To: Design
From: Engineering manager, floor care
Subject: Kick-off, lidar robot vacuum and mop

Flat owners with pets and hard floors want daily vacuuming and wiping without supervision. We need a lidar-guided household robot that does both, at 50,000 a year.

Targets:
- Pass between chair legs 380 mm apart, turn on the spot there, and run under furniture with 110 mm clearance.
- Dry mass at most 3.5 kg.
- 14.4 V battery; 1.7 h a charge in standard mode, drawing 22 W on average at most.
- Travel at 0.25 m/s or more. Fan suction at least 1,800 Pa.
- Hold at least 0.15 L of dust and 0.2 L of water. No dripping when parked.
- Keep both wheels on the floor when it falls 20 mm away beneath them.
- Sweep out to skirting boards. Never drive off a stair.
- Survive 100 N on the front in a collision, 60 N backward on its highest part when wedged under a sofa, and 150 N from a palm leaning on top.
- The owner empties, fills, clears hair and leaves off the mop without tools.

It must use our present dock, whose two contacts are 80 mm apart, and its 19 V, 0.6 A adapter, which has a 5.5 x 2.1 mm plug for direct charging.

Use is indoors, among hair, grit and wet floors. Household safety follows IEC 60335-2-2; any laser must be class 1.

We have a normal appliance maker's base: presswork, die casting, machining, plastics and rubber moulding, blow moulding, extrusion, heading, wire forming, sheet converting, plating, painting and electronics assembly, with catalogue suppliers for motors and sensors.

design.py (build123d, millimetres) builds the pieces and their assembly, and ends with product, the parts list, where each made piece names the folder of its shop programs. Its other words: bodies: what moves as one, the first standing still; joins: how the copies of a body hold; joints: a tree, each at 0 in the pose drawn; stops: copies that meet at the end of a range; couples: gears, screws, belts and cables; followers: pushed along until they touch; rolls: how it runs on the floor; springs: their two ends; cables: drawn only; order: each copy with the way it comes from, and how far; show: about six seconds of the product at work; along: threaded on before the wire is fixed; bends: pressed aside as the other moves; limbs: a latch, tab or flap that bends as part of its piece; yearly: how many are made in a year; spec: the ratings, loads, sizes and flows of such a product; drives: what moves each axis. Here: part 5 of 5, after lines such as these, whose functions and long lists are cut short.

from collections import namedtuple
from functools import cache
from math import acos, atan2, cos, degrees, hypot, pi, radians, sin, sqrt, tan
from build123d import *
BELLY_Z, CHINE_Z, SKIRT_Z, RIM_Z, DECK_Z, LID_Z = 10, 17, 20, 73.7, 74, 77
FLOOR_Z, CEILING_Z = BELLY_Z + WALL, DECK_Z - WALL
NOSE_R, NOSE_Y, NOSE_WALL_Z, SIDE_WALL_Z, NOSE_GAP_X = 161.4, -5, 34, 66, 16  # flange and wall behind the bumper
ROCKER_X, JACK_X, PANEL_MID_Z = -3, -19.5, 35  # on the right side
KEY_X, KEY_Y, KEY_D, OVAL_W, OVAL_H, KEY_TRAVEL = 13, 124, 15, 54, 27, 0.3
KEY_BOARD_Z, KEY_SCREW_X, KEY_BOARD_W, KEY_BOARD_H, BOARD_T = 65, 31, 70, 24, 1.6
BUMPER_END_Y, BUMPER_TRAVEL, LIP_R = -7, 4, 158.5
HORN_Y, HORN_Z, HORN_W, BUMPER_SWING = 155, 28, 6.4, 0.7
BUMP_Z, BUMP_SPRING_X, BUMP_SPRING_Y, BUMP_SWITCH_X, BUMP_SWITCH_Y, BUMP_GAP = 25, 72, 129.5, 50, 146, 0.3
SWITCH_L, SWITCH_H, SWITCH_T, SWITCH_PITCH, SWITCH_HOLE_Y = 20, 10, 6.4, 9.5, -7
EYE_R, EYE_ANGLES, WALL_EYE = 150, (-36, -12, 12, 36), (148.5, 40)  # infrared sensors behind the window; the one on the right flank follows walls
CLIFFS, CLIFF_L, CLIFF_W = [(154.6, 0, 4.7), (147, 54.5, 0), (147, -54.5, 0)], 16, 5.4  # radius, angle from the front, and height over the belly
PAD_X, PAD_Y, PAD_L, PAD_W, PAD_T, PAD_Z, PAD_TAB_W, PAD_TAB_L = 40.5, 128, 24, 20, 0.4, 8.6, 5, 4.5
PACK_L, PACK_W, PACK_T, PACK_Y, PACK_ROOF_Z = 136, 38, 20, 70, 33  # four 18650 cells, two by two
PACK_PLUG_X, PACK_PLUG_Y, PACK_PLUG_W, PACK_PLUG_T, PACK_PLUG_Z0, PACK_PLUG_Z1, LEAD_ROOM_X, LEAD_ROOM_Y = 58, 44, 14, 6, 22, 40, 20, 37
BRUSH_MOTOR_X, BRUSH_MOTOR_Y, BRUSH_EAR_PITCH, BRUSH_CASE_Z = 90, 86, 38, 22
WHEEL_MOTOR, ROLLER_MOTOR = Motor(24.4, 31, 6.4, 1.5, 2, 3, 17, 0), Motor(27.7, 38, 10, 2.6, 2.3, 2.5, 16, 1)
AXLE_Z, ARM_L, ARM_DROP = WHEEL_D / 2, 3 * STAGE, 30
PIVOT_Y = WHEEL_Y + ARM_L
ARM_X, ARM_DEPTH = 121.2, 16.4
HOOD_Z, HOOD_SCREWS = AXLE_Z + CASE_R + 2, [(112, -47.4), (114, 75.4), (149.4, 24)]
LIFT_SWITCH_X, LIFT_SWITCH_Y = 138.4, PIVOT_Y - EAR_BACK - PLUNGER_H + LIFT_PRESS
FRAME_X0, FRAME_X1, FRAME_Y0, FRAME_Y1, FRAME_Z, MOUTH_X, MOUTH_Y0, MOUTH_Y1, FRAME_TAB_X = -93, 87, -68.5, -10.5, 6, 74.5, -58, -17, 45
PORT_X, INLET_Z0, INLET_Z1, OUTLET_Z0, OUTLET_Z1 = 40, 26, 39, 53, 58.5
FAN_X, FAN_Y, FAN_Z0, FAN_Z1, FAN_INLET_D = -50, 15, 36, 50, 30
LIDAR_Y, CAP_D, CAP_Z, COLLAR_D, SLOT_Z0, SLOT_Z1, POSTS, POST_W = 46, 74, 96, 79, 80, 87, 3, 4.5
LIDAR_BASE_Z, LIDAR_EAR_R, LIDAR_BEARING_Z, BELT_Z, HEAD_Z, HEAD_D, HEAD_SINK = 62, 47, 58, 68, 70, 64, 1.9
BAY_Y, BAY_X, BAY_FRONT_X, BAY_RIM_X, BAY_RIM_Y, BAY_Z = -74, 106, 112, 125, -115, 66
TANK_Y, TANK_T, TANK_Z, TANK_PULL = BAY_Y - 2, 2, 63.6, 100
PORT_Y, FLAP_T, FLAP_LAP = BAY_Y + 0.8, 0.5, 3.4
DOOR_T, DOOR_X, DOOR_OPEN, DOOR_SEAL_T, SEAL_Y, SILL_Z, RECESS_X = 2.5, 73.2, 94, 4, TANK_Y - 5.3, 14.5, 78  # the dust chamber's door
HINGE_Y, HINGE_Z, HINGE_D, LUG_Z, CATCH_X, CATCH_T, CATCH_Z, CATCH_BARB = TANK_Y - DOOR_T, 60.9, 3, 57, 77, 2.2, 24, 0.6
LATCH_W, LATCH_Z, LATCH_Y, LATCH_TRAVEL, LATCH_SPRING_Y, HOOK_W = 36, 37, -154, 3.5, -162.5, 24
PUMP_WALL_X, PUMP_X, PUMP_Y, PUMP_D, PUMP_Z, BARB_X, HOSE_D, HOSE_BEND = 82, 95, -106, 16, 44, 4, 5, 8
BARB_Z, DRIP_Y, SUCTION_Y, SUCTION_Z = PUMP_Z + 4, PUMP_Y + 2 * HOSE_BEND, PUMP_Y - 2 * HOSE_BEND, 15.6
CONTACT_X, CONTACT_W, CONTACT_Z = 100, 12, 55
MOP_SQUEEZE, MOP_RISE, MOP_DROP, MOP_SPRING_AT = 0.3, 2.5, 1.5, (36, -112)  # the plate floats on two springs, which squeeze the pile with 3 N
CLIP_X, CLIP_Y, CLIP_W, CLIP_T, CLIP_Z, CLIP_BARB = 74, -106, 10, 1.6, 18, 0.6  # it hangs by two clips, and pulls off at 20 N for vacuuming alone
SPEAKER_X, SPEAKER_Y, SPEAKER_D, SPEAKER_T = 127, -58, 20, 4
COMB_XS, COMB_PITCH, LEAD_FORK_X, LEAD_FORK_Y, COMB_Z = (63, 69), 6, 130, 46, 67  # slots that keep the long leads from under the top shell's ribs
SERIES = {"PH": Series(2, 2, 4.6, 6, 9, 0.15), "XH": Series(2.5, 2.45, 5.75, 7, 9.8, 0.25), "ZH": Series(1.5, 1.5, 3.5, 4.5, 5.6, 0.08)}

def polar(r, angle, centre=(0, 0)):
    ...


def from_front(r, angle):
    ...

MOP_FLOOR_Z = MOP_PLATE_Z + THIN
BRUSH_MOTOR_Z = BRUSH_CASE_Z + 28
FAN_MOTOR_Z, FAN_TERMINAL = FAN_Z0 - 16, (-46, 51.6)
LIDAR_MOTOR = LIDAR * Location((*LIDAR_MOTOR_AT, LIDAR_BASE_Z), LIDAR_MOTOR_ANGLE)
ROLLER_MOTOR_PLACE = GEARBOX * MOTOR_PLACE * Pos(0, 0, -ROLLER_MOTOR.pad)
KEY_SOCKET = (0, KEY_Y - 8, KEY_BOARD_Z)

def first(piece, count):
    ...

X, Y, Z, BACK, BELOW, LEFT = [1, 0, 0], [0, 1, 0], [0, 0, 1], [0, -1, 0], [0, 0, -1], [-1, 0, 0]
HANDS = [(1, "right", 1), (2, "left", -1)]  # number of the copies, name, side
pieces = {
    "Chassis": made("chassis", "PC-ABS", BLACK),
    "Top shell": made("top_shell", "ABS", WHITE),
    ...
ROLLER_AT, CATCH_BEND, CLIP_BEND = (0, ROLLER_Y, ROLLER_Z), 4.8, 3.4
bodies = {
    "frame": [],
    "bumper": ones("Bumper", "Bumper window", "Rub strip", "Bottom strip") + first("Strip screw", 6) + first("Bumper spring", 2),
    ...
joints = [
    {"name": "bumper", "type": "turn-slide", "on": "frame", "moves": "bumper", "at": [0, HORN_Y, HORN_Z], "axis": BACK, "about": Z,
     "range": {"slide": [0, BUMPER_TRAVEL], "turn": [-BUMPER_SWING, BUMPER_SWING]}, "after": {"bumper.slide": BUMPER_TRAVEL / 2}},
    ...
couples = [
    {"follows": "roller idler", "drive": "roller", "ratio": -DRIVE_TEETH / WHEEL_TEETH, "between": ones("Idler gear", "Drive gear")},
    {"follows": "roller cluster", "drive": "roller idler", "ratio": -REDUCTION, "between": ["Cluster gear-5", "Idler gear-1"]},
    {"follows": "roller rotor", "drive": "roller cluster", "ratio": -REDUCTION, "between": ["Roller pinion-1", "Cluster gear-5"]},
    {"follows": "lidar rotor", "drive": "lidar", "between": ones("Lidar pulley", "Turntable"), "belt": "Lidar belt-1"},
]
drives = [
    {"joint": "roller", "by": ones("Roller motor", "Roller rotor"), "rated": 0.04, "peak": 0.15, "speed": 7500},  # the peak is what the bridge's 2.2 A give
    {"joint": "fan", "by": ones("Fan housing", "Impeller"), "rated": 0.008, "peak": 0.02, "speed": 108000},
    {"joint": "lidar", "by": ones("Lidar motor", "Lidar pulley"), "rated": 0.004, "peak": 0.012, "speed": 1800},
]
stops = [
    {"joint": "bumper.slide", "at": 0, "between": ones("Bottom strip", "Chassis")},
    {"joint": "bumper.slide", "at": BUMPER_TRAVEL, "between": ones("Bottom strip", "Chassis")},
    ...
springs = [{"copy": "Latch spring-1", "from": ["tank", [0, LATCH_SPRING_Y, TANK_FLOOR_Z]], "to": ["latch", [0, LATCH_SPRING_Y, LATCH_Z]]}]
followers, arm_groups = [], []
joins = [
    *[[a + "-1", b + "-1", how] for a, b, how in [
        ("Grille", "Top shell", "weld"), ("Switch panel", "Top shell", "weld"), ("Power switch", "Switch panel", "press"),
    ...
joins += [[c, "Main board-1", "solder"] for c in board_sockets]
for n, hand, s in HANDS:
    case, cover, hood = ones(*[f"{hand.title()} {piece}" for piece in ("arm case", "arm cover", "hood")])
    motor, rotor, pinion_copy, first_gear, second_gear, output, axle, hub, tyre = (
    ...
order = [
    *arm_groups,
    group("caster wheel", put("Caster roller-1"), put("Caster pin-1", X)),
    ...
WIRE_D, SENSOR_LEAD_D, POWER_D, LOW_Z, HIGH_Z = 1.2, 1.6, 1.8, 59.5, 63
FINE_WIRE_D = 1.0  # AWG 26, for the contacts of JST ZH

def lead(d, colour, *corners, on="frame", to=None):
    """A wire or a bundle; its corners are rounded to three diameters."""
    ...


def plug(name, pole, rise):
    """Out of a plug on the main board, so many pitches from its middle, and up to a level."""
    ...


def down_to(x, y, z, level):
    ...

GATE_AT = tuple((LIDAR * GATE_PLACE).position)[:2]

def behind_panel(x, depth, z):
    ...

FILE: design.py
# Rails: VBAT 14.4 V (16.8 V full), 4 A fuse, from the pack (J1) through the rocker switch (J2), which cuts it off from every drive;
#   5 V 2 A from a step-down converter, which the dock also feeds; 3.3 V 1 A from a second one; 19 V 0.6 A from the pads (J15, J21), through a diode against swapped leads, or the jack (J2) to the charger,
#   a chip that holds 0.4 A, then 16.8 V within 0.5 %, and watches the pack's thermistor by itself.
# H bridges with current limits: the wheel motors, 0.4 A for the gears' sake, with their Hall encoders (J8, J9); the roller motor, 2.2 A, whose shunt shows a jam (J3).
# Blower: VBAT 1.4 A, speed input and output, J4. Low-side MOSFETs with freewheel diodes: brush motors 0.4 A (J10, J11); on 5 V the pump 0.2 A (J6) and the lidar motor 0.1 A (J5).
#   J11 has its poles the other way round, so that the two like gearmotors turn against each other and both brushes sweep inward.
# Inputs: lidar link, to the Linux module that maps, and light gate (J5); a plug for each infrared and cliff sensor and each bump and lift switch (J12, J13, J16 to J20, J22 to J26);
#   the two keys (J14); the pump's contacts, which tell that the tank is in, and without which blower and roller stay off (J6). Speaker: amplifier on 5 V, J7.
# Power: the ratings add up to 44 W, which is 0.8 h of boost on carpet. The standard mode takes 20 W of the pack's 34 usable Wh, for 1.7 h:
#   blower 7 W at 12500 rpm, roller 4.5, wheels 3, side brushes 1.5, lidar 1.3, pump 0.2, board and sensors 2.5.
# The leads of the lidar and the keys lie in loops, so that the top shell can be lifted and unplugged. A coil powers the lidar's head, which has no lead.
# A grey lead has three or four cores, and a thick wire is split onto two poles; each is drawn as one strand
cables = [
    *[lead(d, colour, *plug("battery", pole, 60.6), *down_to(PACK_PLUG_X + 3.2 * k, PACK_PLUG_Y, PACK_PLUG_Z1, 60.6))
      for d, colour, pole, k in ((POWER_D, "red", -1.5, -1), (WIRE_D, "white", 0, 0), (POWER_D, "black", 1.5, 1))],
    *[lead(d, colour, (PACK_PLUG_X + 3.2 * k, PACK_PLUG_Y, PACK_PLUG_Z0), (PACK_PLUG_X + 3.2 * k, PACK_PLUG_Y + 2 * k, 15.4), (28, PACK_PLUG_Y + 2 * k, 15.4),
           (28 + 2 * k, PACK_PLUG_Y + k, 27), (28 + 2 * k, PACK_Y - PACK_W / 2 + 0.5, 27))
      for d, colour, k in ((POWER_D, "red", -1), (WIRE_D, "white", 0), (POWER_D, "black", 1))],
    *[lead(WIRE_D, colour, *plug("fan", pole, 58.6), *down_to(FAN_TERMINAL[0] + 2 * pole, FAN_TERMINAL[1], FAN_Z1 + 1.5, 58.6))
      for colour, pole in (("red", -1.5), ("black", -0.5), ("blue", 0.5), ("yellow", 1.5))],
    *[lead(FINE_WIRE_D, colour, *plug("lidar", pole, LOW_Z), *down_to(2 * pole - 30, 53, 42 + 1.4 * pole, LOW_Z), (-12, 50, 42 + 1.4 * pole), (-1, 8, 42 + 1.4 * pole), (14, 8, 42 + 1.4 * pole),
           (1 - 2 * pole, LIDAR_Y, 42 + 1.4 * pole), (1 - 2 * pole, LIDAR_Y, LIDAR_BEARING_Z - 4.8))
      for colour, pole in (("black", -0.5), ("red", 0.5), ("white", 1.5))],
    lead(SENSOR_LEAD_D, "grey", *plug("lidar", 2.5, LOW_Z), (-30, 108, LOW_Z), (GATE_AT[0], 108, 55), (*GATE_AT, 55), (*GATE_AT, LIDAR_BASE_Z - 1)),
    *[lead(WIRE_D, colour, *plug("keys", pole, LOW_Z), (2 * pole + 14, KEY_Y - 4, LOW_Z), *down_to(2 * pole + 14, 84, 51, LOW_Z), (2 * pole, 100, 51), (2 * pole, KEY_SOCKET[1], 51), (2 * pole, KEY_SOCKET[1], KEY_BOARD_Z - SERIES["PH"].mated_h))
      for colour, pole in (("red", -1.5), ("white", -0.5), ("yellow", 0.5), ("black", 1.5))],
    lead(SENSOR_LEAD_D, "grey", *plug("front cliff", 0, HIGH_Z), (-14, 143, HIGH_Z), *down_to(0, CLIFFS[0][0], SKIRT_Z + CLIFFS[0][2] + 1.7, HIGH_Z)),
    lead(SENSOR_LEAD_D, "grey", *plug("wall eye", 0, 65), (70, 131, 65), (104, 107, 65), (142.5, 67, 62), (146.5, 48, 62), *down_to(WALL_EYE[0] + 5, WALL_EYE[1], NOSE_WALL_Z + 12, 62)),
]
for p, colour in ((1, "red"), (-1, "black")):
    tag = ROLLER_MOTOR_PLACE * Pos(0, p * ROLLER_MOTOR.screw_pitch / 2, -ROLLER_MOTOR.length - 2.6)
    (x, y, z), inner, outer = tag.position, COMB_XS[0] + p, COMB_XS[1] + p
    cables += [
        lead(WIRE_D, colour, *plug("roller", p / 2, LOW_Z), *down_to(26 + p, 32, z, LOW_Z), (26 + p, y, z), (x, y, z)),
        lead(FINE_WIRE_D, colour, *plug("lidar", p / 2 - 2, LOW_Z), *down_to(p - 34, 53, 47.6 + 0.7 * p, LOW_Z), (-12, 48, 47.6 + 0.7 * p), (1, 20, 47.6 + 0.7 * p), (1, -4, 47.6 + 0.7 * p), (11, -4, 47.6 + 0.7 * p),
             (11, LIDAR_MOTOR.position.Y, 52 + p), (LIDAR_MOTOR.position.X - 12.2, LIDAR_MOTOR.position.Y, 52 + p)),
        lead(POWER_D, "red", *plug("switch", p - 1.5, HIGH_Z), (55, 56 + 1.4 * p, HIGH_Z), (inner, 30, 61), (inner, -55 + p, 61), (104, -55 + p, 62.5), behind_panel(ROCKER_X, 30, 3 * p), behind_panel(ROCKER_X, 17.1, 3 * p)),
        lead(WIRE_D, colour, *plug("switch", p / 2 + 1.5, HIGH_Z + 0.5), (58, 60 + p, 65), (inner, 30, 64), (inner, -48 + p, 64), (122, -48 + p, 62.5), behind_panel(JACK_X, 26, 2 * p), behind_panel(JACK_X, 13, 2 * p)),
        lead(FINE_WIRE_D, colour, *plug("pump", p / 2, 58.4), (78 + p, 56, 58.4), (outer, 20, 58.4), (outer, -60 + p, 58.4), (CONTACT_X + 3 * p, -60 + p, 58.4), (CONTACT_X + 3 * p, BAY_Y + 5, 58.4)),
        lead(WIRE_D, colour, (CONTACT_X + p, TANK_Y - 4.5, 59), (CONTACT_X + p, TANK_Y - 9, 59), *down_to(101 + p, -90, 30 + 2 * p, 55), (*polar(PUMP_D / 2, 70, (PUMP_X, PUMP_Y)), 30 + 2 * p), on="tank"),
        lead(WIRE_D, colour, *plug("speaker", p / 2, 65), (74 + p, 62, 65), (outer, 20, 62), (outer, -46 + p, 62), (96, -51 + p, 56), (104, -57 + p, 28), *down_to(SPEAKER_X - 2, SPEAKER_Y + 2 * p, FLOOR_Z + 1 + SPEAKER_T, 24)),
    ]
for n, hand, s in HANDS:
    encoder_x = s * (ARM_X - WHEEL_MOTOR.length - 4.3)
    cables += [
        *[lead(d, colour, *plug(f"{hand} wheel", pole, HIGH_Z - 1), (s * (94 + pole), 76 + pole, HIGH_Z), *down_to(encoder_x, PIVOT_Y + 1.5 * pole, AXLE_Z + 10.4, HIGH_Z - 1), to=f"{hand} arm")
          for d, colour, pole in ((WIRE_D, "red", -2.5), (WIRE_D, "black", -1.5), (SENSOR_LEAD_D, "grey", 1))],
        lead(WIRE_D, "red" if s > 0 else "black", *plug(f"{hand} pad", 0, 58.4), *down_to(s * 29, 138, 32, 58.4), (s * PAD_X, PAD_Y, 22), (s * PAD_X, PAD_Y, PAD_Z)),
        lead(SENSOR_LEAD_D, "grey", *plug(f"{hand} inner eye", 0, 60), *down_to(*from_front(EYE_R + 5, s * EYE_ANGLES[2]), NOSE_WALL_Z + 12, 60)),
        lead(SENSOR_LEAD_D, "grey", *plug(f"{hand} outer eye", 0, 61), (s * 62, 135, 61), *down_to(*from_front(EYE_R + 5, s * EYE_ANGLES[3]), NOSE_WALL_Z + 12, 61)),
        lead(SENSOR_LEAD_D, "grey", *plug(f"{hand} cliff", 0, LOW_Z), (s * 60, 111, LOW_Z), (s * 100, 107, LOW_Z), *down_to(*from_front(CLIFFS[1][0], s * CLIFFS[1][1]), SKIRT_Z + 1.7, LOW_Z)),
    ]
    for p, colour in ((1, "red"), (-1, "black")):
        tag_x, tag_y = s * (LIFT_SWITCH_X + 4 + 4 * p), LIFT_SWITCH_Y - SWITCH_H - 3
        cables += [
            lead(WIRE_D, colour, *plug(f"{hand} brush", p / 2, LOW_Z), *down_to(s * BRUSH_MOTOR_X, BRUSH_MOTOR_Y + 8 * p, BRUSH_MOTOR_Z, LOW_Z)),
            lead(WIRE_D, colour, *plug(f"{hand} bump", s * p / 2, 58.4), *down_to(s * (BUMP_SWITCH_X - 4 + 4 * p), BUMP_SWITCH_Y - SWITCH_H - 1.5, BUMP_Z + 1.2, 58.4)),
            lead(WIRE_D, colour, *plug(f"{hand} lift", s * p / 2, HIGH_Z + p), (s * 100, 102, HIGH_Z + p), (s * LEAD_FORK_X, LEAD_FORK_Y + 12, HIGH_Z + p), (s * LEAD_FORK_X, LEAD_FORK_Y - 8, HIGH_Z + p), (s * 126, tag_y + 4, HIGH_Z + p),
                 (s * 127, tag_y - 10 - 2 * p, HOOD_Z + 4.2 + p), (tag_x, tag_y - 10 - 2 * p, HOOD_Z + 3.2), (tag_x, tag_y, HOOD_Z + 3.2)),
        ]

FLAP_OPEN = 60
limbs = [
    {"name": "flap", "of": "Inlet flap-1", "box": [[-PORT_X - 3, INLET_Z0 - 3, -1], [PORT_X + 3, INLET_Z1, 2]], "at": [0, HINGE_Y - FLAP_T, INLET_Z1], "axis": LEFT, "range": [0, FLAP_OPEN]},
    *[{"name": f"{hand} catch", "of": "Door-1", "box": [[min(s * (DOOR_X + 0.6), s * RECESS_X), SEAL_Y, BELLY_Z - 1], [max(s * (DOOR_X + 0.6), s * RECESS_X), BAY_Y, CATCH_Z - 0.6]],
       "at": [s * (CATCH_X - 0.4 - CATCH_T / 2), HINGE_Y, CATCH_Z], "axis": [0, s, 0], "range": [0, CATCH_BEND]} for _, hand, s in HANDS],
    *[{"name": f"{hand} clip", "of": "Mop plate-1", "box": [[s * CLIP_X - 3, CLIP_Y - CLIP_W / 2 - 1, MOP_FLOOR_Z + 0.5], [s * CLIP_X + 3, CLIP_Y + CLIP_W / 2 + 1, CLIP_Z + 8]],
       "at": [s * (CLIP_X - 0.2 - CLIP_T / 2), CLIP_Y, MOP_FLOOR_Z + 0.5], "axis": [0, -s, 0], "range": [0, CLIP_BEND]} for _, hand, s in HANDS],
]
flows = [
    {"of": "air", "bar": 0.02, "in": [0, MOUTH_Y1 - 5, FRAME_Z + 1], "out": [-138, -65, 35], "open": {"flap": FLAP_OPEN}, "bore": 5},
    {"of": "water", "bar": 0.05, "in": [PUMP_WALL_X - 4, SUCTION_Y, SUCTION_Z], "out": [PUMP_X - BARB_X, DRIP_Y, BELLY_Z + 1], "bore": 1.2},
]
loads = [
    {"on": "Turret cap-1", "newtons": 60, "way": BACK, "at": [0, LIDAR_Y + CAP_D / 2, CAP_Z - 6]},  # the turret caught under a sofa
    {"on": "Turret cap-1", "newtons": 150, "way": BELOW},  # a palm that leans on it
    {"joint": "bumper.slide", "newtons": 100},  # a knock at full speed, on the buffers
]
AT_WORK = {"lidar": 720, "right brush": 360, "left brush": 360, "roller": -720, "fan": 1440}
product = {
    "name": "Lidar robot vacuum and mop",
    "yearly": 50000,
    "pieces": pieces, "bodies": bodies, "joins": joins, "joints": joints, "stops": stops, "couples": couples, "followers": followers,
    "springs": springs, "limbs": limbs, "bends": [[buffer, "Bumper-1"] for buffer in first("Buffer", 2)], "drives": drives, "cables": cables, "order": order,
    # Dry, the weight lies 13 ahead of the axle, and with a full tank 3 behind; the mop's springs, 109 behind it, keep 2 N or more on the caster.
    "rolls": {"along": Y, "wheels": [["right wheel", "Tyre-1"], ["left wheel", "Tyre-2"], ["caster roller", "Caster roller-1"]]},
    "show": [
        {"move": {"right button": KEY_TRAVEL}, "seconds": 0.2},
        {"move": {"right button": 0, "lidar": 360}, "seconds": 0.4},
        {"move": {"roll": 300, **{k: 2 * v for k, v in AT_WORK.items()}}, "seconds": 1.8, "steady": True},
        {"move": {"bumper.slide": BUMPER_TRAVEL / 2}, "seconds": 0.15},
        {"move": {"bumper.turn": -BUMPER_SWING}, "seconds": 0.15},
        {"move": {"bumper.turn": 0, "caster": 180}, "seconds": 0.3},
        {"move": {"roll": 150, "bumper.slide": 0, **{k: 3 * v for k, v in AT_WORK.items()}}, "seconds": 1, "steady": True},
        {"move": {"right arm": ARM_DROP / 2, "left arm": ARM_DROP / 2, "mop": MOP_DROP}, "seconds": 0.4},
        {"move": {"right arm": 0, "left arm": 0, "mop": 0}, "seconds": 0.4},
        {"move": {"latch": LATCH_TRAVEL}, "seconds": 0.2},
        {"move": {"tank": TANK_PULL}, "seconds": 0.7},
        {"move": {"right catch": CATCH_BEND, "left catch": CATCH_BEND}, "seconds": 0.1},
        {"move": {"door": 80}, "seconds": 0.6},
    ],
    "spec": {"grams": 3000, "size": [None, None, CAP_Z], "volts": 14.4, "watts": 22, "run_hours": 1.7, "flows": flows, "loads": loads},  # about 3 kg dry, an estimate
}
